We are a service company that inspects freshwater tanks and ponds, and we build our own field equipment.
We need a small quadcopter drone that lands on water, dives, surfaces and takes off again, to prove such flights before we fit any camera or instrument.

1. Quantity: two a year, built and repaired in small workshops.
2. Flight: hover for 0.14 hours (8.4 minutes) on about 400 W, from a 22.2 V pack that our six-cell chargers can charge.
3. Lift: 20 N from each rotor in short bursts, to break free of the water.
4. Diving: to 3 m in fresh water. Electrical parts that water would harm must be protected to IP68 at that depth.
5. Contact: the operator's 900 MHz radio must stay in touch during the whole dive.
6. Failure: if the link is lost, the rotors stop and the craft comes up by itself.
7. On the water: it floats level and takes off without help.
8. Tank walls: it may drift into a wall at 0.3 m/s from any side without a propeller touching anything.
9. Size: it must fit a transport case of 600 x 600 x 260 mm inside, ready to fly.
10. Mass: 2.2 kg at most, with its battery.
11. Battery change: at the water's edge, without tools and without opening the electronics.
12. Safety: one quick movement by hand, from above, cuts the power to everything that moves.

## Design

**What the brief comes down to**

Three cases size the craft: 20 N upward at each motor, 3 m of water (0.03 MPa), and a bump at 0.3 m/s. Every gram costs hover time, and every litre of trapped air costs thrust in the dive.

**Getting under water and back up**

1. *Always buoyant, driven down by reversed rotors.* A ballast tank would save thrust, but needs a pump and valves, and wouldn't bring a dead craft up. I estimate that the dived craft, without what stays on the surface, displaces 2.7 litres against about 1.75 kg with leads, so some 9 N lifts it.

2. *The hull floods.* It is 356 x 74 x 37 mm, nearly a litre. Battery, potted block and structure fill about half of it; sealed, the rest would add some 5 N to push under, and every lead that leaves it would need a gland. Only the parts that need it are sealed.

3. *Floats sit outside the propellers.* Each is a J of 30 x 47 mm foam: a 78 mm leg and a 108 degree arc, 0.4 litres. A full ring would hold about 0.97 litres and run into the hull, since its outer edge would lie at the craft's centreline. A 12 mm belly float, set forward, trims the nose where the battery lies.

**Keeping the radio in touch**

4. *The antenna stays on the surface.* Water blocks 900 MHz. A 3 m mast can't fit the case, and a loose 3 m lead would find a propeller. So a buoy rises from a cup and a winch pays out its 1.2 mm tether.

5. *A flat reel on a servo.* Nine layers of three turns fill a drum only 4 mm wide, so the tether lays itself at a fleet angle of about 2 degrees and no traverse is needed. At 60 rpm the mean 19.4 mm coil radius gives 0.12 m/s. The torque limit of 0.35 N m gives 14 N at the full drum (0.35 / 0.0242), against a buoy that weighs 1.2 N. The servo can stall at 1 N m, so the limit is set in its software. A submersible slip ring carries the four cores.

6. *One sheave turns the tether up the tower*, at 12 mm radius, ten tether diameters. The gaps round reel and sheave rims are 0.6 mm, half a tether, so slack stays in its track.

**Rotors, arms and guards**

7. *Motors run wet.* Enamelled 2806.5 outrunners with stainless bearings need no shaft seal. For 20 N, a 178 mm propeller needs at least 360 W of ideal air power; at 25,000 rpm that is 0.14 N m. The motor's 0.28 N m peak leaves the rest for blade losses. Four motors at 38 A draw 152 A, which the controller allows for 2 s.

8. *Arms are 20 x 10 x 1 mm aluminium tube*, clamped between two plates. 20 N on 128 mm from the outer clamp screw gives 2.56 N m, or 17 MPa at the drilled section. Foam cores keep water out, and sleeves take the screws' clamp.

9. *Guards are PETG*, with a 1.6 mm wall on four spokes. The propeller tips clear the wall by 6 mm and the arc's end post by 4 mm. A bump carries 0.08 J (half of 1.85 kg x 0.3², without the water in the hull); stopping it in 4 mm takes 21 N on average.

**Electronics and power**

10. *Boards are cast in epoxy* in an open tray on rubber bobbins. A lidded box would be repairable, but adds air and a long seal. The price is that a failed board costs the whole block.

11. *A six-cell, 64 Wh pack slides in from the nose.* Hover uses 56 Wh (400 W x 0.14 h), 5 more than the pack should give. It has 3 mm above it to swell, partly filled by a soft cushion.

12. *Two sealed power pairs.* The nose pair changes packs; the amber one on the deck is the pull-to-stop. Each pole has its own O-ring, squeezed 20% (1.5 mm cord in 1.2 mm), so one leak closes no circuit. An 80 A fuse sits between the pairs.

13. *Leads stay clear of the blades.* Phase wires are tied to the arms. The servo's connector is tied to a splice on a saddle, and the fixed battery leads run in a lane beside the pack, with a fold of slack for pack changes.

**Making two a year**

No piece justifies tooling.
- Laser-cut: three aluminium plates, 1 and 1.2 mm, anodised; flat foam and rubber pads.
- Sawn and drilled: arms.
- Filament-printed PETG: guards, cradle, fairing, lower buoy shell and antenna cap. Cradle and fairing are printed upside down, so that their openings face up.
- Sintered PA12: winch housing, reel, collar, cup and small brackets, most with undercuts that would need support in filament.
- Printed resin: tray, upper buoy shell and power plugs, which must be watertight.
- Routed: floats. Turned: acetal sheave. Etched: the FR4 regulator board that feeds the servo.
- Bought: motors, propellers, servo, slip ring, controllers, pack, seals and stainless screws.

**Assembly**

1. Clamp the cored arms between the plates and add the standoffs.
2. Bond and tape floats to guards; screw each motor through its guard into place.
3. Wire, test and pot the electronics, then mount the tray.
4. Lay in the fixed leads, lower the cradle over them and screw on the deck with its fairing. Stick on the belly float.
5. Build the winch on its cover, close it with the base and bolt it down. Add collar and cup.
6. Tie the tether into the buoy, close it and set it in its cup.
7. Fit the pack, plugs and straps, and wind in the tether's slack. Test the failsafe before the propellers go on.

For a pack change, open the straps, push the pack 20 mm forward through the cradle's side notches and pull the nose pair apart.

**Check against the brief**

| Need | Verdict |
|---|---|
| 1. Two a year | Building: met, with no tooling. Repair: met only in part, since a failed board means a new potted block. Question to the buyer: does swapping a spare block count as repair? |
| 2. 0.14 h at 400 W, 22.2 V | Not met yet. 400 W is estimated for 1.75 kg. With 0.1 kg of leads it is about 435 W, which takes 61 of the pack's 64 Wh; with dense foam as well, the time drops below 8 minutes. A lithium pack should keep a fifth of its charge, which leaves 51 Wh, too little even for 400 W; dives and bursts need more. A larger pack, with a longer bay and floats to carry it, must be sized within 2.2 kg, from the power measured at hover thrust, since its weight raises that. At 2.2 kg it would be about 560 W, so larger propellers that still fit the case must bring it back to about 400 W. Question to the buyer: if they can't, is more power allowed? The pack's JST-XH plug suits six-cell chargers; a charging lead for its sealed power plug must be made. |
| 3. 20 N a rotor | To be tested; four give 4.4 times the weight with leads. |
| 4. 3 m, IP68 | To be tested, each seal under 0.3 bar and the reversed rotors against the 9 N of lift. |
| 5. Radio contact | To be tested. The tether is 3 m long, so at full depth the craft must stay nearly under its buoy. There the winch pays out only 0.1 m/s, and the flight controller must keep the dive slower than that. |
| 6. Comes up alone | To be tested; about 9 N of lift estimated. The stopped winch leaves the tether slack near the propellers, so the flight controller must then bar the rotors until the buoy is wound in. |
| 7. Level, takes off | To be tested. The blade roots should clear the water by only 1 to 4 mm, so the larger floats must also raise them. |
| 8. Wall at 0.3 m/s | To be tested. Left to trail, the test plug would stand about 48 mm behind the floats and touch first, and a power lead and the servo's wires would stand 17 and 5 mm behind them. So the plug is held on the deck by a pad, the power lead runs straight to its splice, and the servo's connector is tied on top of that splice. All leads stay about 25 mm ahead of the floats' rear edge, clear of the blades. |
| 9. Case | Met as modelled: 480 x 508 x 234 mm in 600 x 600 x 260 mm. To be measured again with the larger floats and propellers. |
| 10. 2.2 kg | 1.75 kg estimated, plus 0.1 kg of leads; dense foam adds about 0.2 kg. With light foam, 0.35 kg is left for the larger pack, its bay and floats, the larger propellers with their guards, and the stop's grip. To be weighed. |
| 11. Battery change | By hand: straps and one plug pair. To be tested at the water's edge, since the plugs must be dried before they are joined. |
| 12. One movement | Not met yet: a pull of about 60 N, with the rear blades' tips passing some 33 mm from the plug's sides. At over three times its weight, the craft would rise with the plug. A squeeze grip well above the blades, with one bar fixed to the deck and one to the plug, must draw it out and keep it out, without a pull on the craft; hand force and stroke are to be tested. |

**Weak spots**

- *Foam density decides flight time and waterline.* The 1.75 litres of floats weigh 56 g at 32 kg/m³; each further 100 kg/m³ adds 175 g. Light foam must be bought.
- *The thin plates are meant for flight, not rough handling.* They may yield if one motor runs at full thrust with the hull clamped, or if the craft is held by its nose or tail. Their stress in both cases, and in flight with 20 N at each motor, must be worked out, and the plates thickened where it is too high. Until then, lift it by the arms, amber plug out, and clamp those to a bench, hands off, for motor runs.
- *Motors and sheave run wet*, in fresh water only; their life is untested, and needs an endurance run.

**To do next**

The model that follows doesn't have the changes for needs 2 and 12 yet.
1. Model and test the changes for needs 2 and 12, and do every other change, sum and test named above; release waits for all of them.
2. Make the bench clamp before motors are run.
3. Ask the buyer about needs 1 and 2; release waits for the answers.

design.py (build123d, millimetres) builds the pieces and their assembly, and ends with product, the parts list, where each made piece names the folder of its shop programs. Its other words: bodies: what moves as one, the first standing still; joins: how the copies of a body hold; joints: a tree, each at 0 in the pose drawn; stops: copies that meet at the end of a range; couples: gears, screws, belts and cables; cables: drawn only; order: each copy with the way it comes from, and how far; show: about six seconds of the product at work; comes_out: pulls right out; yearly: how many are made in a year; spec: the ratings, loads, sizes and flows of such a product; drives: what moves each axis; balances: it walks, flies, swims or balances. Part 1 of 4:

FILE: design.py
"""Air-water transition quadcopter with a winched antenna buoy. The nose is at +x."""

import functools
import math

from build123d import *


UP = (Align.CENTER, Align.CENTER, Align.MIN)
DOWN = (Align.CENTER, Align.CENTER, Align.MAX)
FLIP = Rot(180, 0, 0)

# Fasteners and fits
M3, M3_CLEAR = 3, 3.4
BUTTON_HEAD_D, BUTTON_HEAD_H = 5.7, 1.65  # ISO 7380 M3
PRESS_NUT_HOLE = 4.2  # self-clinching nut M3
INSERT_D, INSERT_L, INSERT_HOLE_L = 4, 4, 6.5  # heat-set insert M3
PRINT_BOND = 0.4  # play on the diameter of a bonded seat, as printed
SLIP, FILAMENT_SLIP = 0.3, 0.5  # play on the diameter where a sintered or a filament piece slips on
LEAD_IN = 0.4

# Rotors: front left, front right, rear right, rear left
MOTOR_X, MOTOR_Y = 113, 127
CORNERS = [(1, 1), (1, -1), (-1, -1), (-1, 1)]
SPINS = [-1, 1, -1, 1]  # 1 is anticlockwise from above
BLADE_ANGLES = [30, 62, 76, 36]
ARM_REACH = math.hypot(MOTOR_X, MOTOR_Y)
ARM_ANGLE = math.degrees(math.atan2(MOTOR_Y, MOTOR_X))
HEADINGS = [math.degrees(math.atan2(j * MOTOR_Y, i * MOTOR_X)) for i, j in CORNERS]

PLATE_T, CLAMP_T, DECK_T = 1.2, 1, 1
ARM_W, ARM_T, ARM_WALL = 20, 10, 1  # rectangular tube
STANDOFF_D, STANDOFF_L = 6, 35
TRIM_T, TRIM_X0, TRIM_X1, TRIM_W, TRIM_R, HEAD_ROOM_D = 12, -45, 158, 70, 10, 9  # the float under the belly lifts the propellers clear and trims the craft level
Z_BOTTOM = TRIM_T
Z_ARM = Z_BOTTOM + PLATE_T
Z_CLAMP = Z_ARM + ARM_T
Z_DECK = Z_ARM + STANDOFF_L
Z_TOWER = Z_DECK + DECK_T
TAIL_X, NOSE_X, BODY_W, PLATE_R, FAIRING_R = -188, 168, 74, 4, 5
EAR_R, EAR_BLEND = 6, 3
TAIL_POSTS = [(x, j * 32) for x in (-181, -133) for j in (1, -1)]
MID_POSTS = [(-72, 32), (-72, -32)]
TOWER_POSTS = [(57, 39), (57, -39)]
NOSE_POSTS = [(154, 39), (154, -39)]
POSTS = TAIL_POSTS + MID_POSTS + TOWER_POSTS + NOSE_POSTS
ARM_ROOT, ARM_TIP = 13, 12  # from the craft's centre; beyond the motor
CORE_PLAY, CORE_DRAIN_D, ARM_SLEEVE_D = 0.4, 6, 4.5
ARM_SLEEVE_PLAY = 0.1  # the sleeves are faced to this much under the tube's measured bore, so that they slide in
ARM_BOLT_RADII = (22, 42)
ARM_BOLTS = [(r * math.cos(math.radians(a)), r * math.sin(math.radians(a))) for a in HEADINGS for r in ARM_BOLT_RADII]
HUB_POSTS, HUB_POST_L = ARM_BOLTS[5::2], STANDOFF_L - ARM_T - CLAMP_T  # the rear arms' outer screws end in standoffs, which tie the arms to the deck
CLAMP_NUTS = [bolt for bolt in ARM_BOLTS if bolt not in HUB_POSTS]
CLAMP_L, CLAMP_WINDOW_D, CLAMP_WAIST_R = 74, 16, 14
WINDOW_R = 5
BOTTOM_WINDOWS = [(-158, 44, 50), (-108, 44, 50), (-62, 32, 44), (78, 32, 28), (126, 52, 28)]  # x, length, width
LEAD_SLOT_X, LEAD_SLOT_L, LEAD_SLOT_W, LEAD_SLOT_R = -52, 46, 25, 3
BUSH_WALL, BUSH_LIP, BUSH_DEPTH = 1.4, 2, 3
STRAP_X, STRAP_YS, STRAP_W, STRAP_T, STRAP_SLOT = 165, (-14, 14), 15, 1.5, 4

# Guards and floats, about the motor's axis
GUARD_R, GUARD_WALL, GUARD_H, GUARD_LIP, GUARD_LEG, GUARD_ARC = 95, 1.6, 47, 0.8, 78, 108
END_POST_W, END_POST_T = 3, 2  # the wall is thicker at both ends
HUB_D, HUB_T, SHAFT_OPENING, SPACER_D, SPACER_BORE = 30, 12, 8, 6, 3.2
SPOKE_W, GUSSET_L, GUSSET_H = 4, 22, 24  # the spokes are as deep as the hub
STRINGER_W, STRINGER_T = 6, 1.6  # inside the wall, from gusset to gusset, under the waterline
SPOKE_ANGLES = range(-15, 90, 49)
FOAM_W, FOAM_R = 30, 8
FOAM_H, FOAM_OUT = GUARD_H, GUARD_R + GUARD_WALL + FOAM_W  # about 20 of it stands out of the water
TAPE_T, TAPE_W, TAPE_WIDE, TAPE_NARROW, TAPE_SET_BACK = 0.3, 19, 36, 13, 11
Z_MOTOR = Z_CLAMP + HUB_T

# Outrunner 2806.5: four M3 on a 19 mm circle, M5 propeller shaft
MOTOR_PCD, MOTOR_D, MOTOR_H, MOTOR_STUD, PROP_SHAFT = 19, 34, 20.5, 14, 5
MOTOR_BASE_D, MOTOR_BASE_T, MOTOR_TUBE_D, MOTOR_TUBE_H = 29, 3.5, 11.2, 16
STATOR_D, STATOR_H, STATOR_Z, STATOR_TEETH, YOKE_D, TOOTH_W = 28, 6.5, 7.5, 12, 15, 2
AIR_GAP, MAGNETS, MAGNET_T, BELL_BORE, BELL_Z = 0.25, 14, 1.6, 32.4, 5
MOTOR_BEARING, MOTOR_BEARING_ZS = (4, 9, 4), (1.8, 12)  # 684
PROP_D, PROP_PITCH, PROP_HUB_D, PROP_HUB_T = 178, 102, 13, 7
BLADE = [(5, 6, 3), (12, 8.5, 2.4), (22, 13.5, 1.9), (35, 18, 1.6), (50, 19, 1.4), (65, 16.5, 1.2), (78, 12.5, 1), (85, 8.5, 0.8), (PROP_D / 2, 3.5, 0.6)]  # radius, chord, thickness
BLADE_STEEPEST = 38
PHASE_D, PHASE_PITCH, PHASE_BEND = 2.2, 2.4, 9  # 18 AWG
PHASE_PLUG, PHASE_PLUG_AT, PHASE_TIE_AT = (22, 14, 5), 116, 94  # three 3.5 mm bullet pairs, and a tie before them, from the craft's centre
PHASE_LANE, PHASE_GATE_X, PHASE_GATE_W = 24, -56, 14  # the front leads run inside the hull; the rear ones leave through its side

# Battery, its cradle and the mid fairing
SHELL_H, SHELL_WALL, SLEEVE_D = STANDOFF_L - 0.2, 1.2, 9
BATTERY_X, BATTERY_L, BATTERY_W, BATTERY_H, BATTERY_R = 40.5, 102, 56, 31, 3  # 3 of room above it, to swell
BATTERY_BOOT, BATTERY_LEAD_Y = (6, 7, 18), -29  # where its leads come out, at the nose
BAY_W, BAY_END, BAY_FLARE = BATTERY_W + 3, 125, 10
CRADLE_END, NOTCH_X, NOTCH_L, NOTCH_H = 161, 124, 34, 18
LANE_Y, LANE_ROOF = (BAY_W + BODY_W) / 4, 2  # the fixed leads run to the nose inside the cradle's double wall
PAD_L, PAD_W, PAD_T = BATTERY_L - 2, BATTERY_W - 2, 1  # keeps the pouch off the plate's edges
LINER_X, LINER_L, LINER_H, LINER_T = 76, 60, 20, 2  # soft, squeezed 0.5 by each side of the pack
CUSHION_X, CUSHION_L, CUSHION_T = 112, 40, 4  # soft, under the deck; it gives way as the pack swells
BUMPER_L, BUMPER_W, BUMPER_T = 21.5, 56, 12  # under the plugs; the straps squeeze it against the pack
FAIRING_X0, FAIRING_X1, FAIRING_STEP, GATE_W, GATE_H = -79, -2, -49, 52, 22
FAIRING_FLANGE = 5

# Potted electronics, about the stack's axis and the tray's underside
STACK_X, STACK_PITCH = -112, 30.5  # 30.5 x 30.5 M3 stack
TRAY_X0, TRAY_X1, TRAY_W, TRAY_H, TRAY_WALL, TRAY_R, TRAY_LIFT = -74, 29, 53, 21.5, 1.5, 3, 2
BOBBINS, BOBBIN_D, BOBBIN_H, BOBBIN_THREAD = [(x, j * 32.5) for x in (-54, 12) for j in (1, -1)], 8, 10, 3.4  # the whole block rides on rubber
TRAY_EAR_W, TRAY_EAR_T, TRAY_EAR_Z = 10, 2.4, BOBBIN_H - TRAY_LIFT
POST_D, PEG_D, STACK_Z, GROMMET_D, GROMMET_H, GROMMET_WAIST, PCB_T = 6, 2.8, 2.6, 6.4, 6, 4, 1.6
STACK_HOLES = [(i * STACK_PITCH / 2, j * STACK_PITCH / 2) for i, j in CORNERS]
ESC_Z = STACK_Z + (GROMMET_H - PCB_T) / 2
FC_Z = ESC_Z + GROMMET_H
ESC_SIZE, ESC_TAB, FC_SIZE = 42, 4, 37
BOARD_X, BOARD_Z, BOARD_L, BOARD_W, BOARD_R = -50, 9, 36, 44, 2
BOARD_HOLES, BOARD_HOLE_D = [(i * 14, j * 18) for i, j in CORNERS], 3.2
CHIP, SOD, FUSE, SMA, CERAMIC, SO8, CHOKE, CAN = (2.7, 1.2, 1), (2.9, 1.6, 1.3), (4.3, 2, 1.2), (6.7, 3.2, 2.6), (4.3, 2.9, 2.2), (7.2, 5.1, 1.9), (8.6, 6.9, 3.3), (9.1, 6.8, 8)  # packages with their pads
BOARD_PARTS = {  # x, y, angle, package
    "F1": (8.5, 15, 90, FUSE), "D1": (4.8, 15, 90, SMA), "D2": (0.5, 15, 90, SMA), "C1": (-5.8, 15.3, 90, CAN),
    "C2": (-4.2, 3.8, 90, CERAMIC), "C3": (-1, 3.1, 90, CHIP), "U1": (4, 3, 180, SO8), "C4": (5, -1.3, 180, CHIP), "R1": (9.8, 3.1, 90, CHIP), "R2": (9.8, 6.6, 90, CHIP),
    "D3": (-1.5, -2, 180, SMA), "L1": (1.5, -9, 270, CHOKE), "C5": (-7.8, -10, 90, CAN), "C6": (-2.5, -15.8, 270, CHIP),
    "R3": (-11, 2.5, 270, CHIP), "D4": (-9.9, -0.8, 0, SOD),
}
PAD_X, PAD_PITCH, FEED_Y, SERVO_Y, BUS_Y = 14.5, 4.2, 9.5, -11, 5.3  # the first pads of the board's three leads
CAPACITOR_D, CAPACITOR_L, CAPACITOR_AT = 10, 20, (-26.3, -4, 13.6)
SENSOR_D, SENSOR_L, SENSOR_PORT, SENSOR_X = 8, 8, 5, -26.5
RESIN_Z, DAM_T, NOTCH_Z = 20.5, 1.5, 2.6
POWER_D, POWER_Y, POWER_BEND, BALANCE_D, USB_D = 5, 7, 15, 2.5, 3  # 10 AWG; seven thin cores; four cores
POWER_Z = ESC_Z + PCB_T / 2
PHASE_Y, PHASE_PAD_X, PHASE_PAD_PITCH = 22.4, 12, 5
SIGNAL_D, TEST_D, LINK_D, SIGNAL_Z, HOOP_Z, CROSSING_Z = 1.3, 2, 1.6, 14.8, 16.3, 18
LINK_Y, USB_Y = -6, -10
FRONT_NOTCHES = [(PHASE_Y, 3.6, NOTCH_Z), (-PHASE_Y, 3.6, NOTCH_Z), ((LINK_Y + USB_Y) / 2, 9, FC_Z - 1)]  # y, width, floor; open at the top, so that the boards drop in with their leads
REAR_NOTCHES = [(0, 26, NOTCH_Z)]

# Winch, about the tower's axis and the deck's top face. The reel hangs under the servo, and one sheave turns the tether up the tower
TOWER_X, SERVO_AT = 66, (-56, -10)
WINCH_R, WINCH_WALL, WINCH_FLOOR, BASE_H, COVER_T, LID_BEAD = 33, 1.6, 2, 11, 2, 1.5
DECK_NUTS, DECK_DRAIN_D = [(-21, -26), (-10, 26)], 46
LUGS = [(x - TOWER_X, y) for x, y in TOWER_POSTS + DECK_NUTS]
LID_Z = BASE_H + COVER_T
LUG_TOPS = [LID_Z] * len(TOWER_POSTS) + [LID_Z + 4] * len(DECK_NUTS)  # the raised two let their screws end with the nuts
LUG_D, DOWEL_D, DOWEL_L, DOWEL_FLOAT = 9, 5.8, 2, 0.8
DRAIN_D = 3
TETHER_D, TETHER_L, LAYER_TURNS, LAYERS = 1.2, 3000, 3, 9  # four cores round an aramid cord; three turns never leave the drum
DRUM_D, DRUM_W, FLANGE_D, FLANGE_T, REEL_Z = 28, 4, 58, 1.5, 3.2  # so narrow that it lays itself, at a fleet angle under 2 deg; the flanges stand 3.5 tethers over the last layer
DRUM_Z, REEL_TOP = REEL_Z + FLANGE_T + DRUM_W / 2, REEL_Z + DRUM_W + 2 * FLANGE_T
COIL_R = (DRUM_D + LAYERS * TETHER_D) / 2  # the mean of the layers
PAY_OUT = math.radians(COIL_R)  # mm of tether a degree
KEEPER_GAP = TETHER_D / 2  # round reel and sheave: a slack tether can't get past either
SHEAVE_R, SHEAVE_D, SHEAVE_W, SHEAVE_BORE, GROOVE_R, GROOVE_FLARE = 10 * TETHER_D, 28, 5, 3.1, 1, 20
SHEAVE_ANGLE, SHEAVE_Z = 170, DRUM_Z + SHEAVE_R  # its plane touches the coil's middle layer
SHEAVE_PIN, FORK_W, FORK_GAP, GUIDE_BORE, GUIDE_D = (3, 10), 10, SHEAVE_W + 0.8, 5, 8
BRIDGE_R, BRIDGE_Z, BRIDGE_W, BRIDGE_T, BRIDGE_PILOT, BRIDGE_CLEAR, BRIDGE_SCREW_L = 17.5, -3.3, 6, 2, 1.7, 2.8, 6.5
TETHER_PLUG, TETHER_PLUG_Y, TETHER_SLOT_ANGLE = (14, 5, 4), 11.5, 30  # under the reel
SLIP_RING_D, SLIP_RING_L, SLIP_RING_TOP, SLIP_ROTOR_D, SLIP_SEAL, SLIP_KEY_W = 22, 18, -4, 6, (14, 4), 3
WELL_R, WELL_DEPTH, LINK_ANGLE, LINK_GROOVE = 23.5, 8, 140, 2.4  # the base's well takes the turning bridge and keys the slip ring
DOME_Z, NECK_Z, NECK_R, SPIGOT_R, SPIGOT_H = 20, 30, 24, 22, 2
COLLAR_POST_R, COLLAR_POST_D, COLLAR_POST_ANGLE = 30, 8.4, 25

# Standard servo: ears on 49.5 x 10, 25-tooth spline; round horn with four M3 on 14
SERVO_L, SERVO_W, SERVO_EARS, SERVO_EAR_T, SERVO_AX = 40.4, 20, 54.5, 2.5, 10.1
SERVO_UP, SERVO_DOWN, SERVO_HOLE, SERVO_HX, SERVO_HY = 10, 26.7, 4.4, 49.5, 10
SERVO_BOSS_D, SERVO_BOSS_H, SPLINE_D, SPLINE_H = 13, 1.6, 5.9, 3.8
SERVO_MID = SERVO_AX - SERVO_L / 2
SERVO_SEAT_Z, SERVO_SEAT_L, SERVO_SEAT_W = 20, 58, 25
CHEEK_T, CHEEK_L, CHEEK_TOP = 4, 12, 37
SERVO_SCREWS = [(SERVO_AT[0] + i * SERVO_HY / 2, SERVO_AT[1] - SERVO_MID + j * SERVO_HX / 2) for i, j in CORNERS]
HORN_D, HORN_T, HORN_HUB_D, HORN_H, HORN_WEB, HORN_PCD = 20, 2.5, 9, 4.5, 1.2, 14
HORN_Z = SERVO_SEAT_Z + SERVO_EAR_T - SERVO_UP - SERVO_BOSS_H - SPLINE_H - HORN_WEB

# Collar and cup, each from its underside
COLLAR_Z, COLLAR_D, COLLAR_RIM, COLLAR_H, WAIST_R, COLLAR_SEAT_T = 34, 76, 3, 18, 21.5, 3
CUP_Z = COLLAR_Z + COLLAR_H
CUP_FLARE = [(WAIST_R, 11), (24, 20), (29.3, 33), (32, 46), (33, 53.7)]  # radius, height
CUP_WALL, CUP_FLOOR, CUP_SCREW_R, SEAT_R, CUP_BEAD_R = 1.6, 3, 15, 10, 1.3  # the rim is rolled, so that the buoy's tip rides over it

# Buoy, from the root of its rubber tip
BUOY_LIFT, BUOY_TIP_R = 7, 5
BOOT = [(2.4, -2.6), (1, -13)]  # radius, height
BOOT_BORE, BOOT_RIB_D, BOOT_STEM_L, BOOT_TUBE_D = 4, 5, 12, 7.2
TUBE_RISE, EYE_RISE, EYE_D = 5, 2, 2  # over the keel; the tether's cord is tied through the eye
BUOY_LOWER = [(17, 12), (24.5, 23), (27.6, 31), (29.1, 37)]  # radius, height
BUOY_UPPER = [(29.1, 37), (30.7, 50), (31, 61), (30.2, 74), (28.6, 86), (23.8, 99), (16.8, 107.5), (10.5, 111)]
BUOY_SPLIT, BUOY_TOP = BUOY_UPPER[0][1], BUOY_UPPER[-1][1]
BUOY_WALL, BUOY_SPIGOT_TOP, PRY_NOTCH = 1.8, 60, (3, 8, 1.5)
BUOY_MOUTH, BUOY_BORE, BUOY_CONE = 55, 52, (46, 50)  # the O-ring passes the screw holes in the wide mouth, and is squeezed only beyond the cone
ORING_BORE, ORING_CORD, ORING_SEAT_D, ORING_GROOVE_W, ORING_Z = 46, 3, 47, 4, 54  # O-ring 46 x 3, stretched 2 per cent and greased
BUOY_SCREW_Z, BUOY_SCREW_R, BUOY_SCREW_ANGLES, BUOY_PILOT, RIB_R, RIB_W = 43, 29.6, (90, 210, 330), 2.3, 18, 6.5
BUOY_SCREW_L = 9.5
BUOY_NECK_D, BUOY_NECK_H, COAX_BORE, COAX_D = 12, 5, 3, 1.2
KEEL = [(5, 3), (15, 13), (21, 21)]  # radius, height
KEEL_TOP = KEEL[-1][1]
RECEIVER, RECEIVER_Z = (11, 4, 18), 32
CAP_D, CAP_H, CAP_R = 21, 15, 2
DIPOLE_L, DIPOLE_Y, DIPOLE_Z, DIPOLE_BODY_D, DIPOLE_BODY_L = 130, -7, 9.5, 6, 33
DIPOLE_WIRE_D, DIPOLE_TIP_D, DIPOLE_TIP_L = 1.8, 3, 12
Z_BUOY = Z_TOWER + CUP_Z + BUOY_LIFT

# Plugs and sleeves of the harness
PIN_D, PIN_L, BARREL_D, BARREL_L, CONTACT_L, CONTACT_DEPTH = 5, 12, 6, 6, 16, 10.5  # 5 mm bullet contacts
POLE_PITCH, POLE_SHOULDER = 12, 1  # each pole of the two power pairs is sealed by itself
POLES = [(0, j * POLE_PITCH / 2) for j in (-1, 1)]  # plus, minus
POLE_RING_BORE, POLE_RING_CORD, POLE_SEAT_D, POLE_GROOVE_W, POLE_RING_Z = 8, 1.5, 8.2, 2, 13  # O-ring 8 x 1.5, stretched on and greased
POLE_BORE, POLE_LAND, POLE_CONE, POLE_END_ROOM = 10.6, 1.2, 1, 0.5  # bore and groove are gauged to 0.1; only the plug's face seats
POLE_LIP_D, POLE_LIP_L, POLE_LIP_RAMP, POLE_LIP_PLAY = 10.2, 0.6, 0.7, 0.5  # the O-ring clicks in behind this lip, and keeps the plug home
GLAND_D, GLAND_L = 7.3, 5  # behind each contact an O-ring 5 x 1.5 is squeezed on to the lead's jacket, and sealant shuts it in
PLUG_T, PLUG_WAIST_T, PLUG_RIM_T, PLUG_RIM_L, PLUG_ROOM = 13, 9.4, 11.4, 2.5, 0.5  # fingers pull the plug by its rim
GRIP_T, GRIP_L, KEY_W, KEY_H, KEY_PLAY = 10, 10, 5.4, 3.4, 0.2  # the socket's foot and its key
SOCKET_L = GLAND_L + CONTACT_L + POLE_SHOULDER
PIN_SEAT_Z = SOCKET_L + POLE_END_ROOM + POLE_SHOULDER
PAIR_L = PIN_SEAT_Z + BARREL_L + GLAND_L
POWER_PLUG_AT, POWER_PLUG_TILT = (-65, 0, Z_TOWER - 3), 20
POWER_PLUG_TURN = Rot(0, -POWER_PLUG_TILT, 180)  # plus lies to the left, and the key to the front
BATTERY_PLUG_AT = (STRAP_X - STRAP_T - PLUG_ROOM - PLUG_T / 2, (BATTERY_LEAD_Y + LANE_Y - PAIR_L) / 2, Z_DECK - PLUG_ROOM - (POLE_PITCH + PLUG_T) / 2)  # mated outside the nose, and tucked in between the soft bumper and the deck
BALANCE_AT, BALANCE_PLUG = (BATTERY_X + BATTERY_L + 4, 0, Z_ARM + BUMPER_T), (6, 9, 19)
SPLICE_AT, SPLICE_L, SPLICE_D, SPLICE_TILT = (-178, 0, Z_TOWER + 13), 46, 14, 24
SADDLE_AT, SADDLE_L, SADDLE_DROP, SADDLE_FOOT = 18, 7, 10, (20, 18, 1.5)  # along the splice
FUSE_SLEEVE = (41, 12, 8)  # MIDI strip
MAIN_FUSE_AT = (-6, LANE_Y, BATTERY_PLUG_AT[2] + POLE_PITCH / 2)  # straight behind the bay, before the leads leave the hull
LANE_W, SLACK_X = POWER_D + FILAMENT_SLIP, 85  # the fixed leads slide in their lane, where a fold holds 20 of slack, so that the nose pair comes out with the pack
RED_FOLD = [(11.5, -20), (18, 2), (36, 2), (46, 0)]  # half a fold's corners: from its middle, over the lead's own level
BLACK_FOLD = [(15.5, -13), (22, 9), (40, 9), (49, 0)]
RING_PLUG_AT, RING_PLUG_D, RING_PLUG_L = (-52, 21, Z_TOWER + 3.5), 7, 22  # on the open deck
SERVO_PLUG_D, SERVO_PLUG_L, SERVO_LANE_Y = 8, 26, -18
SERVO_PLUG_ANGLE = 110  # where the splice's tie holds the servo's connector, and so its lead, out of the propellers' reach
HUMP_AT, HUMP_L, HUMP_W, HUMP_H, HUMP_LEAD_Y = (-115, -12), 36, 24, 8, -18
USB_PLUG_AT, USB_PLUG = (-158, -21, Z_TOWER), (16, 12, 7)
TEST_PLUG_AT, TEST_PLUG = (-158, 21, Z_TOWER), (20, 8, 8)  # on the deck, well ahead of the floats' rear edge


def polar(radius, angle, z=0.0):
    return Vector(radius * math.cos(math.radians(angle)), radius * math.sin(math.radians(angle)), z)


# ---------------------------------------------------------------- frame

ARM_ROOT_HOLES = [Vector(r - ARM_REACH, 0) for r in ARM_BOLT_RADII]
MOTOR_HOLES = [polar(MOTOR_PCD / 2, 45 + 90 * k) for k in range(4)]
ARM_HOLES = [*ARM_ROOT_HOLES, *MOTOR_HOLES, Vector(0, 0)]  # the last drains the motor


def body_blank(thickness):
    """The shape that deck and bottom plate share, with the standoffs' holes and the straps' slots."""
    ears = TOWER_POSTS + NOSE_POSTS
    with BuildPart() as blank:
        with BuildSketch():
            with Locations(((TAIL_X + NOSE_X) / 2, 0)):
                RectangleRounded(NOSE_X - TAIL_X, BODY_W, PLATE_R)
            with Locations(*[Location((x, y), math.copysign(90, -y)) for x, y in ears]):
                Circle(EAR_R)
        extrude(amount=thickness)
        fillet([e for e in blank.edges().filter_by(Axis.Z) if any((e.center() - Vector(x, y)).length < EAR_R + 0.5 for x, y in ears)], EAR_BLEND)
        with BuildSketch():
            with Locations(*POSTS):
                Circle(M3_CLEAR / 2)
            with Locations(*[(STRAP_X - STRAP_SLOT / 2, y) for y in STRAP_YS]):
                SlotCenterToCenter(STRAP_W, STRAP_SLOT, rotation=90)
        extrude(amount=thickness, mode=Mode.SUBTRACT)
    return blank.part


def make_bottom_plate():
    with BuildPart() as plate:
        add(body_blank(PLATE_T))
        with BuildSketch():
            for x, length, width in BOTTOM_WINDOWS:
                with Locations((x, 0)):
                    RectangleRounded(length, width, WINDOW_R)
            Circle(CLAMP_WINDOW_D / 2)
        extrude(amount=PLATE_T, mode=Mode.SUBTRACT)
        with Locations(*ARM_BOLTS, *[(STACK_X + x, y) for x, y in BOBBINS]):
            Hole(M3_CLEAR / 2)
    return plate.part


def lead_slot(grown=0.0):
    with BuildSketch() as slot:
        with Locations((LEAD_SLOT_X, 0)):
            RectangleRounded(LEAD_SLOT_L + 2 * grown, LEAD_SLOT_W + 2 * grown, LEAD_SLOT_R + grown)
    return slot.sketch


def make_deck_bush():
    """Lines the deck's slot for the leads, and holds the fixed half of the power plug."""
    tilted = Plane(Pos(POWER_PLUG_AT[0], 0, POWER_PLUG_AT[2] - Z_TOWER) * POWER_PLUG_TURN)
    with BuildPart() as bush:
        extrude(lead_slot(BUSH_LIP), amount=BUSH_WALL)
        extrude(lead_slot(-PRINT_BOND / 2), amount=-BUSH_DEPTH)
        extrude(lead_slot(-BUSH_WALL - PRINT_BOND / 2), amount=BUSH_DEPTH, both=True, mode=Mode.SUBTRACT)
        with BuildSketch(tilted.offset(-BUSH_WALL)):
            RectangleRounded(GRIP_T + 2 * BUSH_WALL + PRINT_BOND, LEAD_SLOT_W - PRINT_BOND, LEAD_SLOT_R)
            Rectangle((PLUG_T + PRINT_BOND) / 2 + BUSH_WALL, KEY_W + 2 * BUSH_WALL + PRINT_BOND, align=(Align.MAX, Align.CENTER))
        extrude(amount=GRIP_L)
        extrude(tilted * grip_section(PRINT_BOND / 2), amount=SOCKET_L, mode=Mode.SUBTRACT)
        with BuildSketch(tilted):
            SlotCenterToCenter(POLE_PITCH, GLAND_D + 2 * LEAD_IN, rotation=90)
        extrude(amount=-GRIP_L, mode=Mode.SUBTRACT)
    return bush.part


def make_deck():
    reel = Vector(TOWER_X + SERVO_AT[0], SERVO_AT[1])
    with BuildPart() as deck:
        add(body_blank(DECK_T))
        with BuildSketch():
            add(lead_slot())
            with Locations(reel):
                Circle(WELL_R + 1)
            SlotCenterPoint(reel + polar(WELL_R, LINK_ANGLE), reel + polar(WINCH_R - 5, LINK_ANGLE), 8)  # for the slip ring's lead
            with Locations((TOWER_X, 0)):
                Circle(DECK_DRAIN_D / 2)
            with Locations(*HUB_POSTS):
                Circle(M3_CLEAR / 2)
        extrude(amount=DECK_T, mode=Mode.SUBTRACT)
        with Locations(*DECK_NUTS):
            Hole(PRESS_NUT_HOLE / 2)
    return deck.part


def make_clamp_plate():
    with BuildPart() as plate:
        with BuildSketch() as outline:
            Rectangle(CLAMP_L, BODY_W)
            with Locations((0, BODY_W / 2), (0, -BODY_W / 2), (CLAMP_L / 2, 0), (-CLAMP_L / 2, 0)):
                Circle(CLAMP_WAIST_R, mode=Mode.SUBTRACT)
            fillet(outline.vertices(), EAR_BLEND)
            Circle(CLAMP_WINDOW_D / 2, mode=Mode.SUBTRACT)
            with Locations(*CLAMP_NUTS):
                Circle(PRESS_NUT_HOLE / 2, mode=Mode.SUBTRACT)
            with Locations(*HUB_POSTS):
                Circle(M3_CLEAR / 2, mode=Mode.SUBTRACT)
        extrude(amount=CLAMP_T)
    return plate.part


def make_arm():
    """The motor's axis is the origin; the root lies toward -x."""
    with BuildPart() as arm:
        with BuildSketch(Plane.YZ.offset(ARM_ROOT - ARM_REACH)):
            with Locations((0, ARM_T / 2)):
                Rectangle(ARM_W, ARM_T)
                Rectangle(ARM_W - 2 * ARM_WALL, ARM_T - 2 * ARM_WALL, mode=Mode.SUBTRACT)
        extrude(amount=ARM_REACH - ARM_ROOT + ARM_TIP)
        with Locations(*ARM_HOLES):
            Hole(M3_CLEAR / 2)
    return arm.part


def make_arm_core():
    """Keeps the water out of the tube, and holds the sleeves that take the screws' clamp."""
    with BuildPart() as core:
        with BuildSketch():
            with Locations((ARM_TIP, 0)):
                RectangleRounded(ARM_REACH - ARM_ROOT + ARM_TIP, ARM_W - 2 * ARM_WALL - CORE_PLAY, 1, align=(Align.MAX, Align.CENTER))
            Circle(CORE_DRAIN_D / 2, mode=Mode.SUBTRACT)
            for hole in ARM_ROOT_HOLES + MOTOR_HOLES:  # open to the side
                SlotCenterPoint((hole.X, math.copysign(ARM_W, hole.Y)), hole, ARM_SLEEVE_D, mode=Mode.SUBTRACT)
        extrude(amount=ARM_T - 2 * ARM_WALL)
    return core.part


def make_battery_cradle():
    """Open at the nose, where the battery slides in between inner walls; the right one is flared, and the left one shuts in the leads."""
    back, inner, bay = BATTERY_X - SHELL_WALL, BODY_W / 2 - SHELL_WALL, BAY_W / 2
    guide = [(BATTERY_X, bay), (BAY_END, bay), (BAY_END + BAY_FLARE, inner), (BAY_END + BAY_FLARE - 2 * SHELL_WALL, inner), (BAY_END - SHELL_WALL / 3, bay + SHELL_WALL), (BATTERY_X, bay + SHELL_WALL)]
    with BuildPart() as cradle:
        with BuildSketch():
            with Locations(((back + CRADLE_END) / 2, 0)):
                Rectangle(CRADLE_END - back, BODY_W)
            with Locations(*TOWER_POSTS, *NOSE_POSTS):
                Circle(SLEEVE_D / 2)
            with Locations((BATTERY_X, 0)):
                Rectangle(2 * BATTERY_L, 2 * inner, align=(Align.MIN, Align.CENTER), mode=Mode.SUBTRACT)
            with Locations(*TOWER_POSTS, *NOSE_POSTS):
                Circle((STANDOFF_D + FILAMENT_SLIP) / 2, mode=Mode.SUBTRACT)
            with Locations(*[(x, 0) for x, _ in (TOWER_POSTS[0], NOSE_POSTS[0])]):  # the sleeves are open toward the bay
                Rectangle(SLEEVE_D / 2, 2 * TOWER_POSTS[0][1], mode=Mode.SUBTRACT)
            Polygon(*[(x, -y) for x, y in guide[::-1]], align=None)
            with Locations((BATTERY_X, bay)):
                Rectangle(BAY_END - BATTERY_X, SHELL_WALL, align=(Align.MIN, Align.MIN))
            with Locations((BATTERY_X, LANE_Y)):
                Rectangle(CRADLE_END - BATTERY_X, LANE_W, align=(Align.MIN, Align.CENTER), mode=Mode.SUBTRACT)
        extrude(amount=SHELL_H)
        with BuildSketch(Plane.XZ):  # the side notches let water out
            with Locations((NOTCH_X, 0)):
                Ellipse(NOTCH_L / 2, NOTCH_H)
        extrude(amount=BODY_W, both=True, mode=Mode.SUBTRACT)
        with Locations(*[Location((0, 0, 0), (0, 0, a)) for a in HEADINGS[:2]]):  # steps over the front arms
            Box(2 * BODY_W, ARM_W + 1, ARM_T + 0.4, align=UP, mode=Mode.SUBTRACT)
        with Locations((back, LANE_Y, SHELL_H - LANE_ROOF)):  # the lane has a roof, and is lowered over the leads
            Box(BAY_END - back, LANE_W, LANE_ROOF, align=(Align.MIN, Align.CENTER, Align.MIN))
            Box(SHELL_WALL, LANE_W, SHELL_H, align=(Align.MIN, Align.CENTER, Align.MAX), mode=Mode.SUBTRACT)
    return cradle.part


def fairing_outline(inset=0.0):
    with BuildSketch() as outline:
        with Locations(((FAIRING_X0 + FAIRING_X1) / 2, 0)):
            RectangleRounded(FAIRING_X1 - FAIRING_X0 - 2 * inset, BODY_W - 2 * inset, FAIRING_R - inset)
    return outline.sketch


def make_mid_fairing():
    """Two sides and a rear wall, open toward the winch. Its flanges are bonded under the deck."""
    step = ARM_T + CLAMP_T + 0.4
    with BuildPart() as fairing:
        with BuildSketch():
            add(fairing_outline())
            add(fairing_outline(SHELL_WALL), mode=Mode.SUBTRACT)
            with Locations((FAIRING_X1 - FAIRING_R, 0)):
                Rectangle(BODY_W, 2 * BODY_W, align=(Align.MIN, Align.CENTER), mode=Mode.SUBTRACT)
            with Locations(*[(x - SLEEVE_D / 2, y + math.copysign(SLEEVE_D / 2, y)) for x, y in MID_POSTS]):  # the corners are filled round the standoffs
                RectangleRounded(2 * SLEEVE_D, 2 * SLEEVE_D, EAR_BLEND)
            add(fairing_outline(), mode=Mode.INTERSECT)
            with Locations(*MID_POSTS):
                Circle((STANDOFF_D + FILAMENT_SLIP) / 2, mode=Mode.SUBTRACT)
        extrude(amount=SHELL_H)
        with Locations(*[(FAIRING_X1 - FAIRING_R, j * (BODY_W - FAIRING_FLANGE) / 2, SHELL_H) for j in (1, -1)]):
            Box(FAIRING_X1 - FAIRING_R - MID_POSTS[0][0] - SLEEVE_D / 2, FAIRING_FLANGE, SHELL_WALL, align=(Align.MAX, Align.CENTER, Align.MAX))
        with Locations(*HUB_POSTS):  # the flanges pass the standoffs on the arms
            Cylinder(STANDOFF_D / 2 + FILAMENT_SLIP, SHELL_H, align=UP, mode=Mode.SUBTRACT)
        with Locations((FAIRING_STEP, 0, 0)):  # steps over the arms and the clamp plate
            Box(BODY_W, 2 * BODY_W, step, align=(Align.MIN, Align.CENTER, Align.MIN), mode=Mode.SUBTRACT)
        with Locations((PHASE_GATE_X, 0, 0)):  # the leads' gates
            Box(PHASE_GATE_W, 2 * BODY_W, step + 2 * PHASE_PITCH, align=UP, mode=Mode.SUBTRACT)
        Box(3 * BODY_W, GATE_W, GATE_H, align=UP, mode=Mode.SUBTRACT)
    return fairing.part


def make_trim_float():
    """Under the bottom plate, with room for a key at the arms' screws; the craft stands on it."""
    with BuildPart() as foam:
        with BuildSketch():
            with Locations(((TRIM_X0 + TRIM_X1) / 2, 0)):
                RectangleRounded(TRIM_X1 - TRIM_X0, TRIM_W, TRIM_R)
            with Locations(*ARM_BOLTS):
                Circle(HEAD_ROOM_D / 2, mode=Mode.SUBTRACT)
        extrude(amount=TRIM_T)
    return foam.part


def pad_blank(length, width, thickness):
    with BuildPart() as pad:
        with BuildSketch():
            RectangleRounded(length, width, EAR_BLEND)
        extrude(amount=thickness)
    return pad.part


def make_battery_bumper():
    return pad_blank(BUMPER_L, BUMPER_W, BUMPER_T)


def make_battery_liner():
    return pad_blank(LINER_L, LINER_H, LINER_T)


def make_battery_cushion():
    return pad_blank(CUSHION_L, LINER_H, CUSHION_T)


def make_grip_pad():
    return pad_blank(PAD_L, PAD_W, PAD_T)


def make_battery():
    with BuildPart() as pack:
        Box(BATTERY_L, BATTERY_W, BATTERY_H, align=(Align.MIN, Align.CENTER, Align.MIN))
        fillet(pack.edges(), BATTERY_R)
        with Locations((BATTERY_L, BATTERY_LEAD_Y + 0.5, BATTERY_PLUG_AT[2] - Z_ARM - PAD_T)):
            Box(*BATTERY_BOOT, align=(Align.MAX, Align.CENTER, Align.CENTER))
    return pack.part


def make_battery_strap():
    """Closes the nose: through both plates' slots and round their front edges."""
    length, height = NOSE_X - STRAP_X, PLATE_T + STANDOFF_L + DECK_T
    with BuildPart() as strap:
        with BuildSketch(Plane.XZ):
            with Locations((length / 2, height / 2)):
                RectangleRounded(length + 2 * STRAP_T, height + 2 * STRAP_T, STRAP_T)
                Rectangle(length, height, mode=Mode.SUBTRACT)
        extrude(amount=STRAP_W / 2, both=True)
    return strap.part


# ---------------------------------------------------------------- guards and floats


def along_guard(section):
    """Runs a section, drawn in the YZ plane, along the guard's straight leg and round its arc."""
    with BuildPart() as run:
        extrude(section, amount=GUARD_LEG, dir=(-1, 0, 0))
        revolve(section, Axis((0, 0, 0), (0, 0, -1)), GUARD_ARC)
    return run.part


def upright(inner, width, low, high):
    with BuildSketch(Plane.YZ) as section:
        with Locations((inner, low)):
            Rectangle(width, high - low, align=(Align.MIN, Align.MIN))
    return section.sketch


def make_orange_guard():
    leg_end = Vector(SPOKE_W * 0.8 - GUARD_LEG, GUARD_R)
    spokes = [(a, GUARD_R) for a in SPOKE_ANGLES] + [(math.degrees(math.atan2(leg_end.Y, leg_end.X)), leg_end.length)]
    end_post = upright(GUARD_R - END_POST_T, END_POST_T, 0, GUARD_H + GUARD_LIP)
    with BuildPart() as guard:
        for angle, reach in spokes:
            with BuildSketch(Plane.XZ.rotated((0, 0, angle))):
                Polygon((0, 0), (reach + SPOKE_W, 0), (reach + SPOKE_W, GUSSET_H), (reach - STRINGER_W, GUSSET_H), (reach - GUSSET_L, HUB_T), (0, HUB_T), align=None)
            extrude(amount=SPOKE_W / 2, both=True)
        add(along_guard(upright(GUARD_R + GUARD_WALL, FOAM_W, 0, GUARD_H)), mode=Mode.SUBTRACT)
        with Locations((-GUARD_LEG, 0, 0)):
            Box(FOAM_W, 3 * GUARD_R, GUARD_H, align=(Align.MAX, Align.CENTER, Align.MIN), mode=Mode.SUBTRACT)
        add(along_guard(upright(GUARD_R, GUARD_WALL, 0, GUARD_H + GUARD_LIP)))
        add(along_guard(upright(GUARD_R - STRINGER_W, STRINGER_W, GUSSET_H - STRINGER_T, GUSSET_H)))
        extrude(Pos(-GUARD_LEG, 0, 0) * end_post, amount=END_POST_W, dir=(1, 0, 0))
        revolve(end_post.rotate(Axis.Z, -GUARD_ARC), Axis.Z, math.degrees(END_POST_W / GUARD_R))
        Cylinder(HUB_D / 2, HUB_T, align=UP)
        Hole(SHAFT_OPENING / 2)
        with PolarLocations(MOTOR_PCD / 2, 4, ARM_ANGLE + 45):
            Hole((SPACER_D + PRINT_BOND) / 2)  # spacers take the motor screws' clamp off the plastic
    return guard.part


def make_black_guard():
    with BuildPart() as guard:
        add(mirror(make_orange_guard(), Plane.XZ, mode=Mode.PRIVATE))
    return guard.part


def make_float():
    """Alike above and below, so that it fits either hand of guard."""
    with BuildSketch(Plane.YZ) as section:
        with Locations((GUARD_R + GUARD_WALL + FOAM_W / 2, 0)):
            Rectangle(FOAM_W, FOAM_H)
        fillet(section.vertices().group_by(Axis.X)[-1], FOAM_R)
    with BuildSketch() as plan:
        add(along_guard(upright(GUARD_R + GUARD_WALL, FOAM_W, 0, FOAM_H)).faces().sort_by(Axis.Z)[0])
        ends = (Vector(-GUARD_LEG, FOAM_OUT), polar(FOAM_OUT, 90 - GUARD_ARC))
        fillet([plan.vertices().sort_by_distance(end)[0] for end in ends], FOAM_R)
    with BuildPart() as foam:
        add(along_guard(section.sketch))
        extrude(plan.sketch, amount=FOAM_H, both=True, mode=Mode.INTERSECT)  # both ends are rounded off
    return foam.part


def tape_section():
    """A wrap round guard wall and foam."""
    with BuildSketch(Plane.YZ) as section:
        for t, mode in ((TAPE_T, Mode.ADD), (0, Mode.SUBTRACT)):
            with BuildLine():
                foot, shoulder, lip = (GUARD_R - t, -t), (GUARD_R + FOAM_W / 3, GUARD_H + t), GUARD_H + GUARD_LIP + t
                FilletPolyline(foot, (FOAM_OUT + t, -t), (FOAM_OUT + t, GUARD_H + t), shoulder, radius=FOAM_R + t)
                stringer = [(GUARD_R - t, GUSSET_H + t), (GUARD_R - STRINGER_W - t, GUSSET_H + t), (GUARD_R - STRINGER_W - t, GUSSET_H - STRINGER_T - t)]
                Polyline(shoulder, (GUARD_R + GUARD_WALL, lip), (GUARD_R - t, lip), *stringer, foot)
            make_face(mode=mode)
    return section.sketch


def make_leg_tape(width=TAPE_W):
    section = tape_section()
    with BuildPart() as tape:
        extrude(section, amount=width / 2, both=True)
    return tape.part


def make_arc_tape(width=TAPE_W):
    sweep_angle = math.degrees(width / (GUARD_R + GUARD_WALL + FOAM_W / 2))
    section = tape_section().rotate(Axis.Z, -sweep_angle / 2)
    with BuildPart() as tape:
        revolve(section, Axis.Z, sweep_angle)
    return tape.part


# ---------------------------------------------------------------- motors and propellers


def make_motor_base():
    with BuildPart() as base:
        with BuildSketch():
            Circle(MOTOR_BASE_D / 2)
            with PolarLocations(MOTOR_BASE_D / 2 - 1, 4):
                Circle(5.5, mode=Mode.SUBTRACT)  # open between the four feet
            with PolarLocations(MOTOR_PCD / 2, 4, 45):
                Circle(M3 / 2, mode=Mode.SUBTRACT)
        extrude(amount=MOTOR_BASE_T)
        Cylinder(MOTOR_TUBE_D / 2, MOTOR_TUBE_H, align=UP)
        Hole(MOTOR_BEARING[1] / 2 - 0.7)
        Cylinder(MOTOR_BEARING[1] / 2, MOTOR_BEARING_ZS[0] + MOTOR_BEARING[2], align=UP, mode=Mode.SUBTRACT)
        with Locations((0, 0, MOTOR_BEARING_ZS[1])):
            Cylinder(MOTOR_BEARING[1] / 2, MOTOR_BEARING[2], align=UP, mode=Mode.SUBTRACT)
    return base.part


def make_motor_stator():
    with BuildPart() as stator:
        with BuildSketch(Plane.XY.offset(STATOR_Z)):
            Circle(STATOR_D / 2)
            Circle(STATOR_D / 2 - 1, mode=Mode.SUBTRACT)
            with PolarLocations(STATOR_D / 2, STATOR_TEETH, 180 / STATOR_TEETH):
                Rectangle(4, 1.6, mode=Mode.SUBTRACT)  # the slots' mouths
            with PolarLocations((YOKE_D + STATOR_D) / 4 - 0.5, STATOR_TEETH):
                Rectangle((STATOR_D - YOKE_D) / 2, TOOTH_W)
            Circle(YOKE_D / 2)
            Circle(MOTOR_TUBE_D / 2, mode=Mode.SUBTRACT)
        extrude(amount=STATOR_H)
    return stator.part


def make_motor_windings():
    """Twelve coils, the ring that links them and the three leads."""
    inner, outer, build = YOKE_D / 2 + 0.6, STATOR_D / 2 - 1.3, 1.05
    with BuildPart() as coils:
        for k in range(STATOR_TEETH):
            with BuildSketch(Plane.YZ.rotated((0, 0, 360 * k / STATOR_TEETH)).offset(inner)):
                with Locations((0, STATOR_Z + STATOR_H / 2)):
                    RectangleRounded(TOOTH_W + 2 * build, STATOR_H + 4 * build, 1.5)
                    Rectangle(TOOTH_W, STATOR_H, mode=Mode.SUBTRACT)
            extrude(amount=outer - inner)
        with BuildSketch(Plane.XY.offset(STATOR_Z - 2.5)):
            Circle(inner + 1.5)
            Circle(inner - 1, mode=Mode.SUBTRACT)
        extrude(amount=1.5)
        with Locations((-11.5, 0, 0.4)):
            Box(3, 3 * PHASE_PITCH, STATOR_Z - 1.4, align=UP)
    return coils.part

def make_motor_bell():
    shaft, top = MOTOR_BEARING[0] / 2, MOTOR_H - 1
    with BuildPart() as bell:
        with BuildSketch(Plane.XZ):
            Polygon((0, 0.4), (shaft, 0.4), (shaft, MOTOR_TUBE_H), (shaft + 0.7, MOTOR_TUBE_H), (shaft + 0.7, top - 2), (BELL_BORE / 2 - 1, top - 2), (BELL_BORE / 2, top - 3), (BELL_BORE / 2, BELL_Z),
                    (MOTOR_D / 2, BELL_Z), (MOTOR_D / 2, top - 2), (MOTOR_D / 2 - 2, top), (PROP_HUB_D / 2, top), (PROP_HUB_D / 2, MOTOR_H), (PROP_SHAFT / 2, MOTOR_H),
                    (PROP_SHAFT / 2, MOTOR_H + MOTOR_STUD - 0.5), (PROP_SHAFT / 2 - 0.5, MOTOR_H + MOTOR_STUD), (0, MOTOR_H + MOTOR_STUD), align=None)
        revolve(axis=Axis.Z)
        with BuildSketch(Plane.XY.offset(top - 3)):  # air windows between six spokes
            with PolarLocations(10.8, 6):
                RectangleRounded(7, 6.4, 2)
        extrude(amount=4, mode=Mode.SUBTRACT)
        with BuildSketch(Plane.XY.offset(MOTOR_BEARING_ZS[0] - 0.6)):  # the clip's groove
            Circle(shaft + 1)
            Circle(shaft - 0.4, mode=Mode.SUBTRACT)
        extrude(amount=0.6, mode=Mode.SUBTRACT)
    return bell.part


def make_motor_magnets():
    """Fourteen poles on their film of adhesive."""
    inner = STATOR_D / 2 + AIR_GAP
    with BuildPart() as ring:
        with BuildSketch(Plane.XY.offset(STATOR_Z - 0.25)):
            Circle(BELL_BORE / 2)
            Circle(inner, mode=Mode.SUBTRACT)
            with PolarLocations(inner + MAGNET_T / 2 - 0.2, MAGNETS):
                Rectangle(MAGNET_T + 0.4, 1.2, mode=Mode.SUBTRACT)
        extrude(amount=STATOR_H + 0.5)
    return ring.part


def make_motor_clip():
    with BuildPart() as clip:
        with BuildSketch():
            Circle(3)
            Circle(MOTOR_BEARING[0] / 2 - 0.4, mode=Mode.SUBTRACT)
            with Locations((2.5, 0)):
                Rectangle(3, 2, mode=Mode.SUBTRACT)
        extrude(amount=0.6)
    return clip.part


def make_propeller(spin):
    """Three blades of even pitch; the leading edge is the higher one."""
    sections = []
    for radius, chord, thick in BLADE:
        twist = min(math.degrees(math.atan(PROP_PITCH / (2 * math.pi * radius))), BLADE_STEEPEST)
        with BuildSketch(Plane.YZ.offset(radius)) as section:
            with Locations((0, PROP_HUB_T / 2)):
                Ellipse(chord / 2, thick / 2, rotation=spin * twist)
        sections.append(section.sketch.face())
    with BuildPart() as blade:
        loft(sections)
    with BuildPart() as propeller:
        Cylinder(PROP_HUB_D / 2, PROP_HUB_T, align=UP)
        with PolarLocations(0, 3):
            add(blade.part)
        Hole(PROP_SHAFT / 2 + 0.03)
    return propeller.part


def make_phase_plug():
    with BuildPart() as plug:
        Box(*PHASE_PLUG, align=UP)
        chamfer(plug.edges().filter_by(Axis.X).group_by(Axis.Z)[-1], 1)
    return plug.part


def make_cable_tie(width=PHASE_PLUG[1], height=PHASE_PLUG[2]):
    """Round an arm and what lies on it, from the arm's underside."""
    half, top, load = ARM_W / 2, ARM_T + height, width / 2
    with BuildPart() as tie:
        with BuildSketch(Plane.YZ):
            for t, mode in ((1, Mode.ADD), (0, Mode.SUBTRACT)):
                side = [(half + t, -t), (half + t, ARM_T + t / 2), (load + t / 2, top - 1 + t), (load - 1 + t / 2, top + t)]
                Polygon(*side, *[(-y, z) for y, z in side[::-1]], align=None, mode=mode)
        extrude(amount=1.25, both=True)
        with Locations((0, half + 2.2, ARM_T / 2)):
            Box(4.7, 3.6, 5)
    return tie.part


# ---------------------------------------------------------------- potted electronics

BOARD_POSTS = [(BOARD_X + x, y) for x, y in BOARD_HOLES]
BOARD_TOP, FC_TOP, ESC_TOP, SOCKET_H = BOARD_Z + PCB_T, FC_Z + PCB_T, ESC_Z + PCB_T, 2.8
REAR_X, FRONT_X, FC_MID = TRAY_X0 - DAM_T - 1, TRAY_X1 + DAM_T + 1, FC_Z + PCB_T / 2  # just outside the dams


def hoop(start, end, z):
    """Up from one pad, across, and down to the other."""
    return [start, (*start[:2], z), (*end[:2], z), end]


def rearward(x, y, pad_z, z):
    return [(x, y, pad_z), (x, y, z), (REAR_X, y, z)]


def phase_run(side, k):
    """From the k-th pad of that side, over the wires of the pads before it, and forward."""
    x, y, rise = PHASE_PAD_X - k * PHASE_PAD_PITCH, side * PHASE_Y, k * PHASE_PITCH
    return [(x, y, POWER_Z), *([(x + rise, y, POWER_Z + rise)] if k else []), (FRONT_X, y, POWER_Z + rise)]


# Each lead lies 9 or more in the resin, where it is bared and tinned solid, so that no water creeps along jacket or strands
PHASE_RUNS = [phase_run(j, k) for j in (1, -1) for k in range(6)]
POWER_RUNS = [[(x, j * POWER_Y, POWER_Z) for x in (-ESC_SIZE / 2 - ESC_TAB, REAR_X)] for j in (1, -1)]
SERVO_RUNS = [rearward(BOARD_X - PAD_X, SERVO_Y + k * PAD_PITCH, BOARD_TOP, SIGNAL_Z) for k in range(3)]
TEST_RUNS = [[(-8, y, FC_TOP), (-13, y, CROSSING_Z), (REAR_X, y, CROSSING_Z)] for y in (1.2, -1.2)]
LINK_RUN, USB_RUN = ([(x, y, FC_MID + 1) for x in (FC_SIZE / 2, FRONT_X)] for y in (LINK_Y, USB_Y))
FEED_RUNS = [hoop((-ESC_SIZE / 2 - 1, y, ESC_TOP), (BOARD_X + PAD_X, FEED_Y - k * PAD_PITCH, BOARD_TOP), HOOP_Z) for k, y in enumerate((FEED_Y, -2.8))]
BUS_RUNS = [[(-16, y, SIGNAL_Z), (BOARD_X, y, SIGNAL_Z), *[(BOARD_X - PAD_X, BUS_Y + k * PAD_PITCH, z) for z in (SIGNAL_Z, BOARD_TOP)]] for k, y in enumerate((3.4, 7.4))]
SENSOR_RUN = [(SENSOR_X, TRAY_W / 2 - TRAY_WALL - SENSOR_L, FC_MID), (SENSOR_X, 12, FC_MID), (-FC_SIZE / 2, 12, FC_MID)]
STACK_RUN = [(20.5, 2, ESC_TOP + 1), (24.5, 2, ESC_TOP + 1), (24.5, 2, FC_TOP + 2), (16, 2, FC_TOP + 2)]
POTTED_WIRES = [(PHASE_D, PHASE_RUNS), (POWER_D, POWER_RUNS), (TEST_D, TEST_RUNS), (LINK_D, [LINK_RUN]), (USB_D, [USB_RUN]), (SIGNAL_D, [*SERVO_RUNS, *FEED_RUNS, *BUS_RUNS, SENSOR_RUN]), (1, [STACK_RUN])]
PLIANT = 3.2  # the least bend radius, in wire diameters


def bent(corners, bend):
    """Points and headings along straight runs and their bends: the start, three to each bend, the end."""
    corners = [Vector(c) for c in corners]
    legs = [b - a for a, b in zip(corners, corners[1:])]
    ways = [leg.normalized() for leg in legs]
    tans = [0, *[math.tan(math.radians(a.get_angle(b)) / 2) for a, b in zip(ways, ways[1:])], 0]
    stations = [(corners[0], ways[0])]
    for k in range(1, len(legs)):
        radius = min(bend, *[0.98 * legs[n].length / (tans[n] + tans[n + 1]) for n in (k - 1, k)])
        before, after = ways[k - 1], ways[k]
        middle = corners[k] + (after - before).normalized() * radius * (math.hypot(1, tans[k]) - 1)
        stations += [(corners[k] - before * radius * tans[k], before), (middle, (before + after).normalized()), (corners[k] + after * radius * tans[k], after)]
    return [*stations, (corners[-1], ways[-1])]


def wire_way(d, corners):
    """The room that a wire takes in the resin and in the dams."""
    stations = bent(corners, PLIANT * d)
    points = [point for point, _ in stations]
    with BuildPart() as way:
        with BuildLine() as path:
            for k in range(0, len(points) - 1, 3):
                Line(*points[k:k + 2])
                if k + 3 < len(points):
                    ThreePointArc(*points[k + 1:k + 4])
        with BuildSketch(Plane(points[0], z_dir=stations[0][1])):
            Circle(d / 2 + 0.05)
        sweep(path=path.wire())
    return way.part


@functools.cache
def wire_ways():
    return [wire_way(d, run) for d, runs in POTTED_WIRES for run in runs]


def tray_outline(inset=0.0):
    with BuildSketch() as outline:
        with Locations(((TRAY_X0 + TRAY_X1) / 2, 0)):
            RectangleRounded(TRAY_X1 - TRAY_X0 - 2 * inset, TRAY_W - 2 * inset, TRAY_R - inset)
    return outline.sketch


def tray_bosses():
    """Posts with pegs: the boards are pushed on to them, and no hole pierces the floor."""
    with BuildPart() as bosses:
        for places, seat, length in ((STACK_HOLES, STACK_Z, 2 * GROMMET_H), (BOARD_POSTS, BOARD_Z, 2 * PCB_T)):
            with Locations(*places):
                Cylinder(POST_D / 2, seat, align=UP)
                Cylinder(PEG_D / 2, seat + length, align=UP)
    return bosses.part


def notches(wall_x, rows):
    with BuildPart() as gaps:
        for y, width, floor in rows:
            with Locations((wall_x, y, floor)):
                Box(3 * TRAY_WALL, width, TRAY_H - floor, align=UP)
    return gaps.part


def tray_shell():
    with BuildPart() as shell:
        extrude(tray_outline(), amount=TRAY_H)
        extrude(Pos(0, 0, TRAY_WALL) * tray_outline(TRAY_WALL), amount=TRAY_H, mode=Mode.SUBTRACT)
        add([notches(TRAY_X1 - TRAY_WALL, FRONT_NOTCHES), notches(TRAY_X0 + TRAY_WALL, REAR_NOTCHES)], mode=Mode.SUBTRACT)
    return shell.part


def make_potting_tray():
    with BuildPart() as tray:
        with BuildSketch(Plane.XY.offset(TRAY_EAR_Z)):
            for x, y in BOBBINS[::2]:
                with Locations((x, 0)):
                    SlotCenterToCenter(2 * y, TRAY_EAR_W, rotation=90)
            add(tray_outline(TRAY_WALL), mode=Mode.SUBTRACT)
            with Locations(*BOBBINS):
                Circle(M3_CLEAR / 2, mode=Mode.SUBTRACT)
        extrude(amount=TRAY_EAR_T)
        add([tray_shell(), tray_bosses()])
        with Locations(Plane((SENSOR_X, TRAY_W / 2, FC_MID), z_dir=(0, 1, 0))):
            Hole((SENSOR_PORT + PRINT_BOND) / 2, TRAY_WALL)
    return tray.part


def make_dam(wall_x, way, rows):
    """Sealant, bedded round the leads in an end wall's notches before the resin is poured."""
    width = 2 * max(abs(y) + w / 2 for y, w, _ in rows) + 2
    with BuildPart() as dam:
        with Locations((wall_x + way * (DAM_T - TRAY_WALL) / 2, 0, TRAY_WALL)):
            Box(DAM_T + TRAY_WALL, width, TRAY_H - TRAY_WALL, align=UP)
        extrude(tray_outline(TRAY_WALL), amount=TRAY_H, mode=Mode.SUBTRACT)
        add([tray_shell(), *wire_ways()], mode=Mode.SUBTRACT)
        add(dam.solids().sort_by(SortBy.VOLUME)[-1], mode=Mode.REPLACE)
    return dam.part


def make_bobbin():
    with BuildPart() as bobbin:
        Cylinder(BOBBIN_D / 2, BOBBIN_H, align=UP)
        with Locations(Pos(0, 0, BOBBIN_H), FLIP):
            Hole(M3 / 2, BOBBIN_THREAD)
    return bobbin.part


def make_speed_controller():
    with BuildPart() as esc:
        with BuildSketch():
            RectangleRounded(ESC_SIZE, ESC_SIZE, 3)
            with Locations(*[(-ESC_SIZE / 2, j * 7) for j in (1, -1)]):
                Rectangle(2 * ESC_TAB, 10)  # battery pads
            with Locations(*STACK_HOLES):
                Circle(GROMMET_WAIST / 2, mode=Mode.SUBTRACT)
        extrude(amount=PCB_T)
        with Locations((0, 0, PCB_T / 2)):
            with GridLocations(3.7, 28, 6, 2):
                Box(3.2, 5, PCB_T + 2)  # 24 transistors, on both faces
        with Locations((0, 0, PCB_T)):
            with GridLocations(3.2, 16, 8, 2):
                Box(1.8, 3.2, 1.6, align=UP)  # ceramic capacitors
            with GridLocations(7, 1, 4, 1):
                Box(5, 5, 1, align=UP)  # one processor a motor
            with Locations((ESC_SIZE / 2 - 2.5, 0)):
                Box(4, 11, SOCKET_H, align=UP)  # harness socket
    return esc.part


def make_flight_controller():
    with BuildPart() as fc:
        with BuildSketch():
            RectangleRounded(FC_SIZE, FC_SIZE, 3)
            with Locations(*STACK_HOLES):
                Circle(GROMMET_WAIST / 2, mode=Mode.SUBTRACT)
        extrude(amount=PCB_T)
        for x, y, length, width, height in ((-2, 2, 10, 10, 1.4), (7, 1, 3, 3, 1), (3, 13, 6, 6, 3), (14, 2, 4, 11, SOCKET_H), (-14, 6.5, 4, 8, SOCKET_H), (3, -14.5, 9, 7.4, 3.2)):
            with Locations((x, y, PCB_T)):  # processor, inertial sensor, 5 V choke, two sockets, and the USB-C socket, whose pads take the service lead
                Box(length, width, height, align=UP)
    return fc.part


def make_grommet():
    with BuildPart() as grommet:
        Cylinder(GROMMET_D / 2, GROMMET_H)
        Cylinder(GROMMET_D, PCB_T, mode=Mode.SUBTRACT)
        Cylinder(GROMMET_WAIST / 2, PCB_T)
        Hole(PEG_D / 2)
    return grommet.part


def make_bus_capacitor():
    """Lies along -y over the power leads; its two legs go down to the battery pads."""
    drop = CAPACITOR_AT[2] - ESC_TOP
    with BuildPart() as capacitor:
        with Locations(Plane.XZ):
            Cylinder(CAPACITOR_D / 2, CAPACITOR_L, align=UP)
        for z, reach in ((-3, 1.5), (-1, 7)):
            with Locations((1.9, 0, z)):
                Box(0.8, reach, 0.8, align=(Align.CENTER, Align.MIN, Align.MAX))
            with Locations((1.9, reach, z)):
                Box(0.8, 0.8, drop + z, align=(Align.CENTER, Align.MAX, Align.MAX))
    return capacitor.part


def make_depth_sensor():
    with BuildPart() as sensor:
        Cylinder(SENSOR_D / 2, SENSOR_L, align=DOWN)
        Cylinder(SENSOR_PORT / 2, TRAY_WALL, align=UP)
        with Locations((0, 0, TRAY_WALL)):
            Hole(1.5, 1)  # the gel face
    return sensor.part


def make_regulator_board():
    with BuildPart() as board:
        with BuildSketch():
            RectangleRounded(BOARD_L, BOARD_W, BOARD_R)
            with Locations(*BOARD_HOLES):
                Circle(BOARD_HOLE_D / 2, mode=Mode.SUBTRACT)
        extrude(amount=PCB_T)
    return board.part
